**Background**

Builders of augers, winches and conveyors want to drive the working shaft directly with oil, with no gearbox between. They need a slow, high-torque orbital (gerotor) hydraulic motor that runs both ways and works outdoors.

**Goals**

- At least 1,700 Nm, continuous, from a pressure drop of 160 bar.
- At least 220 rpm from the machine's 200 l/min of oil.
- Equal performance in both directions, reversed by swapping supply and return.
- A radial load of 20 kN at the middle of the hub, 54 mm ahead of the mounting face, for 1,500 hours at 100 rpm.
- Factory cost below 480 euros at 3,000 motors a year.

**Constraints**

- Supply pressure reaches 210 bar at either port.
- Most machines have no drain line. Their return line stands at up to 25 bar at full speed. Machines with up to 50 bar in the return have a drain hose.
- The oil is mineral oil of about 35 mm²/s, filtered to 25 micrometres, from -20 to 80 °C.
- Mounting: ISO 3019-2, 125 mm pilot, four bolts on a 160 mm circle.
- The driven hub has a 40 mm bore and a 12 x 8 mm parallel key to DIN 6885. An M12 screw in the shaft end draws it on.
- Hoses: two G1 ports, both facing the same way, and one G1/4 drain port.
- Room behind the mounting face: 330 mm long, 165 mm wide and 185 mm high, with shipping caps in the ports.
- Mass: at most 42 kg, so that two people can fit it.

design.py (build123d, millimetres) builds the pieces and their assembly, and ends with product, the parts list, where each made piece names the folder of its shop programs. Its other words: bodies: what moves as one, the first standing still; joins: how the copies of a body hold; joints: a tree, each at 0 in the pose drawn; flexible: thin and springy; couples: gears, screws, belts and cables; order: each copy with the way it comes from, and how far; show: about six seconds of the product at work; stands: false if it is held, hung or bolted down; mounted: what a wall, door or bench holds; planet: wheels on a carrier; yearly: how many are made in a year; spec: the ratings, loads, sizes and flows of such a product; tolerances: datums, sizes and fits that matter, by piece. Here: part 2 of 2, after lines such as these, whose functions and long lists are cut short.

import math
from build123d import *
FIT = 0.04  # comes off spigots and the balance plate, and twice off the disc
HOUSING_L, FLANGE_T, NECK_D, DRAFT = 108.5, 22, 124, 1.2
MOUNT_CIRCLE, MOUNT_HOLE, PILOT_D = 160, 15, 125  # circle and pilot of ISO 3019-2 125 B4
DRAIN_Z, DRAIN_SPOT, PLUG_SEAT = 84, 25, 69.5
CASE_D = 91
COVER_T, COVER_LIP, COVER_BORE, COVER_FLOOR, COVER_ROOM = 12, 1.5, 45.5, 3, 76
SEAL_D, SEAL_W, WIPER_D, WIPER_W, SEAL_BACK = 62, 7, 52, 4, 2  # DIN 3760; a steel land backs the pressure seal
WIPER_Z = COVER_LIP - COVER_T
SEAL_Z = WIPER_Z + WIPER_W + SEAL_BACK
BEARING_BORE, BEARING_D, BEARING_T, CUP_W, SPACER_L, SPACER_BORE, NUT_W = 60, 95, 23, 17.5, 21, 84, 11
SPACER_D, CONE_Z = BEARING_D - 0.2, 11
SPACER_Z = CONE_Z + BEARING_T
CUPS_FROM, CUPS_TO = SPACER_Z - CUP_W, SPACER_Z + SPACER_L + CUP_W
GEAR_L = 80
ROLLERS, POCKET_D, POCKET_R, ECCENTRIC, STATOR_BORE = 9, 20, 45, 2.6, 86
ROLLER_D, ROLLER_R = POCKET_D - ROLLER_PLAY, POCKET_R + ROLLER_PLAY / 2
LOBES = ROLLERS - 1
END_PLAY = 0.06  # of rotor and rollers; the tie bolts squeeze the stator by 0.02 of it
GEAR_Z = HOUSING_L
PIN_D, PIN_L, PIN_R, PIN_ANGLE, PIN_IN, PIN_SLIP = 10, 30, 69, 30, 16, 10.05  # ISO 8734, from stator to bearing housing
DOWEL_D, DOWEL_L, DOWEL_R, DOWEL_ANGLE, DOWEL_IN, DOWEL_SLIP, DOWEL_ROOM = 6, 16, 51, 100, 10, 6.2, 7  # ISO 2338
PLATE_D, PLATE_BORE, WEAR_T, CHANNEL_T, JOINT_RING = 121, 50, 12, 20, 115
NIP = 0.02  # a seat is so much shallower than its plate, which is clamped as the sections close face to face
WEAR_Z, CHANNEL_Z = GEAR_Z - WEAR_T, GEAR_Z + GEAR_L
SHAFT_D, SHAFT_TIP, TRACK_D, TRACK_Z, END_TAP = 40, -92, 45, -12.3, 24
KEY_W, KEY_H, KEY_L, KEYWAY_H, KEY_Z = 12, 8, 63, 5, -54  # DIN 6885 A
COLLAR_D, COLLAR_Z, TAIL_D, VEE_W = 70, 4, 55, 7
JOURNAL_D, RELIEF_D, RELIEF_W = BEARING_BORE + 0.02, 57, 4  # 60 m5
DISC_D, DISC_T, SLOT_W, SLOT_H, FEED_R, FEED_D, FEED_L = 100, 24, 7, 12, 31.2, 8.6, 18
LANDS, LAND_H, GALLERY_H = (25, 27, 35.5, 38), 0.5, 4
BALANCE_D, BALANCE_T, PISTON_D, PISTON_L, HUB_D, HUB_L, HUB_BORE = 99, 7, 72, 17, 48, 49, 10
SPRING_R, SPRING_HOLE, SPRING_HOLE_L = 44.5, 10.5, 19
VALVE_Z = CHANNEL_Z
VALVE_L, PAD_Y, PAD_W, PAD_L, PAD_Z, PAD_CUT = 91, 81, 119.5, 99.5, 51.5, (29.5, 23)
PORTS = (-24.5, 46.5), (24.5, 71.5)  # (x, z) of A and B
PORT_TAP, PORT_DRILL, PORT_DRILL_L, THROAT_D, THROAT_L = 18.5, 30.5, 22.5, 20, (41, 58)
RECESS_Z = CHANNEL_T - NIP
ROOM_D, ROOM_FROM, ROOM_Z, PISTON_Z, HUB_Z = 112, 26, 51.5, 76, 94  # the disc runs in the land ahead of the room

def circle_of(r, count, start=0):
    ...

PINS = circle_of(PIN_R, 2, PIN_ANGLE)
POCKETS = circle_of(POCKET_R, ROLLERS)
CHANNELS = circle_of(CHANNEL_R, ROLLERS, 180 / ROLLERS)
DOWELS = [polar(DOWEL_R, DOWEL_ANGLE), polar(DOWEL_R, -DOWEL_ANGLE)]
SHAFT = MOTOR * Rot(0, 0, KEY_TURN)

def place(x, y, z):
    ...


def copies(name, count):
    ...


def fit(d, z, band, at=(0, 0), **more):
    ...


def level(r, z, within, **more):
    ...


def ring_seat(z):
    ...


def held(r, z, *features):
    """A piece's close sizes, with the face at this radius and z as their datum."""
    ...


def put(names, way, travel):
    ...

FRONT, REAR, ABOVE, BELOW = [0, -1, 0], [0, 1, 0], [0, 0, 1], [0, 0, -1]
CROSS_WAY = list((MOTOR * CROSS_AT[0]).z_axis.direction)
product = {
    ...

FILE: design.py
    "couples": [
        # Oil drives the rotor, which meshes with all nine rollers. What rides on the orbit is counted against it;
        # against the housing, rotor, links, shaft and disc all turn alike, once in eight orbits
        {"follows": "rotor", "drive": "orbit", "ratio": -ROLLERS / LOBES, "between": ["Rotor-1", "Roller-1"], "planet": True},
        {"follows": "cardan", "drive": "rotor", "ratio": 1, "between": ["Cardan shaft-1", "Rotor-1"], "planet": True},
        {"follows": "shaft", "drive": "cardan", "ratio": 1 / ROLLERS, "between": ["Output shaft-1", "Cardan shaft-1"], "planet": True},
        {"follows": "valve drive", "drive": "rotor", "ratio": 1, "between": ["Valve drive-1", "Rotor-1"], "planet": True},
        {"follows": "disc", "drive": "valve drive", "ratio": 1 / ROLLERS, "between": ["Disc valve-1", "Valve drive-1"], "planet": True},
    ],
    "order": [
        {"put": ["Bearing housing-1"]},
        put("Expander plug-1", CROSS_WAY, 20),
        {"group": "shaft unit", "steps": [
            {"put": ["Output shaft-1"]},
            put(["Bearing inner ring-1", "Bearing outer ring-1"], REAR, 100),
            put("Cup spacer-1", REAR, 80),
            put(["Bearing inner ring-2", "Bearing outer ring-2"], REAR, 60),
            put("Bearing nut-1", REAR, 40),
            put("Conical seal-1", REAR, 20)]},
        put("@shaft unit", FRONT, 120),
        {"group": "cover unit", "steps": [
            {"put": ["Front cover-1"]},
            put("Dust seal-1", REAR, 40),
            put("Shaft seal-1", REAR, 40),
            put("Cover O-ring-1", REAR, 30)]},
        put("@cover unit", FRONT, 130),
        put(copies("Cover screw", 6), FRONT, 30),
        put("Joint O-ring-1", REAR, 30),
        put("Wear plate-1", REAR, 30),
        put(["Joint O-ring-2", "Drain O-ring-1"], REAR, 30),
        put("Cardan shaft-1", REAR, 100),
        {"group": "stator unit", "steps": [
            {"put": ["Stator-1"]},
            put(["Dowel-1", "Dowel-2", *copies("Torque pin", 2)], FRONT, 20),
            put(["Dowel-3", "Dowel-4"], REAR, 20)]},
        put("@stator unit", REAR, 90),
        put("Rotor-1", REAR, 100),
        put(copies("Roller", ROLLERS), REAR, 100),
        put("Stop ring-1", REAR, 40),
        put("Valve drive-1", REAR, 40),  # its dimple beside the rotor's
        put(["Joint O-ring-3", "Drain O-ring-2"], REAR, 60),
        put("Channel plate-1", REAR, 60),
        put("Joint O-ring-4", REAR, 40),
        put("Disc valve-1", REAR, 40),  # its dimple beside the valve drive's; the next tooth would reverse the motor
        {"group": "balance unit", "steps": [
            {"put": ["Balance plate-1"]},
            put(["Outer balance O-ring-1", "Inner balance O-ring-1"], REAR, 50)]},
        {"group": "valve unit", "steps": [
            {"put": ["Valve housing-1"]},
            put("Expander plug-2", CROSS_WAY, 20),
            put(["Guide pin-1", *copies("Balance spring", 3)], FRONT, 80),
            put("@balance unit", FRONT, 100),
            put(copies("Check ball", 2), BELOW, 60),
            put(copies("Check spring", 2), BELOW, 60),
            put(["Plug seal-2", "Plug seal-3"], BELOW, 20),
            put(["Plug-2", "Plug-3"], BELOW, 30)]},
        put("@valve unit", REAR, 70),
        put(copies("Tie bolt", 4), REAR, 220),
        put("Plug seal-1", ABOVE, 20),
        put("Plug-1", ABOVE, 30),
        put("Key-1", list(SHAFT.x_axis.direction), 20),
        put("Shaft net-1", FRONT, 90),
        put(copies("Port cap", 2), ABOVE, 30),
    ],
    "show": [{"move": {"orbit": 180 * LOBES}, "seconds": 6, "steady": True}],
    "stands": False,
    "mounted": ["Bearing housing-1"],
    "tolerances": {
        "Bearing housing": held(PIN_R, HOUSING_L, fit(BEARING_D, SPACER_Z, "H7"), fit(PLATE_D, GEAR_Z - 5, "H8"), level(DOWEL_R, WEAR_Z + NIP, 0.015),
                                ring_seat(HOUSING_L),
                                *[fit(PIN_SLIP, GEAR_Z - 5, "H7", at, position=0.025) for at in circle_of(PIN_R + PIN_SLIP / 2, 2, PIN_ANGLE)]),
        "Front cover": held(CASE_D / 2 + 1, CUPS_FROM, fit(PILOT_D, -COVER_T / 2, "h8"), fit(BEARING_D - FIT, CONE_Z, "h7"),
                            fit(SEAL_D, 0, "H8"), fit(WIPER_D, WIPER_Z + 2, "H9")),
        "Output shaft": held(COLLAR_D / 2 - 2, CONE_Z, fit(SHAFT_D, KEY_Z, [0, 0.018]), fit(TRACK_D, SEAL_Z, "h9", ra=0.4),
                             fit(JOURNAL_D, SPACER_Z, [-0.009, 0.004]),  # m5
                             fit(KEY_W, KEY_Z + (KEY_L - KEY_W) / 2, [-0.043, 0], (SHAFT_D / 2 - 3, 0))),  # N9, from end to end of the keyway
        "Stator": held(PIN_R, 0, level(PIN_R, GEAR_L, 0.005), ring_seat(GEAR_L),
                       *[fit(POCKET_D, GEAR_L / 2, "H5", at, position=0.01, ra=0.4) for at in POCKETS],
                       *[fit(PIN_D, 5, "H7", at, position=0.025) for at in PINS], *[fit(DOWEL_D, z, "H7", at) for at in DOWELS for z in (5, GEAR_L - 5)]),
        "Rotor": held(LANDS[1], 0, level(LANDS[1], GEAR_L - END_PLAY, 0.005)),  # the lobes' profile is held within 0.005
        "Roller": held(0, 0, level(0, GEAR_L - END_PLAY, 0.005), fit(ROLLER_D, GEAR_L / 2, "js5", ra=0.2)),
        **{name: held(DOWEL_R, 0, level(DOWEL_R, thick, 0.005), fit(PLATE_D - FIT, thick / 2, "h6"))
           for name, thick in (("Wear plate", WEAR_T), ("Channel plate", CHANNEL_T))},
        "Disc valve": held(LANDS[0], 0, level(LANDS[0], DISC_T, 0.01, ra=0.2), fit(DISC_D - 2 * FIT, 3, "h6")),
        "Balance plate": held(LANDS[0] + 1, 0, level(SPRING_R, BALANCE_T, 0.05), fit(PISTON_D - FIT, BALANCE_T + 2, "h6"), fit(HUB_D - FIT, PISTON_L + 2, "h6")),
        "Valve housing": held(PIN_R, 0, level(DOWEL_R + 3, RECESS_Z, 0.015), level(SPRING_R, ROOM_Z, 0.1), fit(PLATE_D, 5, "H8"),
                              fit(DISC_D, ROOM_FROM - 2, "H8"), fit(PISTON_D, ROOM_Z + 5, "H7"), fit(HUB_D, PISTON_Z + 5, "H7")),
    },
    "spec": {
        "size": [147, 388, 164], "grams": 37300, "rpm": 250, "celsius": [-20, 80],
        "mates": [["Output shaft-1", "keyed shaft 40"], ["Bearing housing-1", "PCD 160"],
                  ["Bearing housing-1", "G1/4 port", place(0, PLUG_SEAT, DRAIN_Z), ABOVE],
                  *[["Valve housing-1", "G1 port", place(x, PAD_Y, VALVE_Z + z), ABOVE] for x, z in PORTS]],
        "loads": [{"joint": "shaft", "newton_metres": 1880}, {"on": "Output shaft-1", "newtons": 20000, "way": BELOW, "at": place(0, 0, KEY_Z)},
                  {"in": "Valve housing-1", "bar": 210}, {"in": "Stator-1", "bar": 210}, {"in": "Bearing housing-1", "bar": 60}],
        "flows": [{"of": "mineral oil", "bar": 210, "in": place(x, PAD_Y - PORT_TAP, VALVE_Z + z), "out": place(*chamber, GEAR_Z + GEAR_L / 2)}
                  for (x, z), chamber in zip(PORTS, (CHANNELS[2], CHANNELS[6]))],  # the oil crosses in shut chambers, so each way ends in one
    },
}
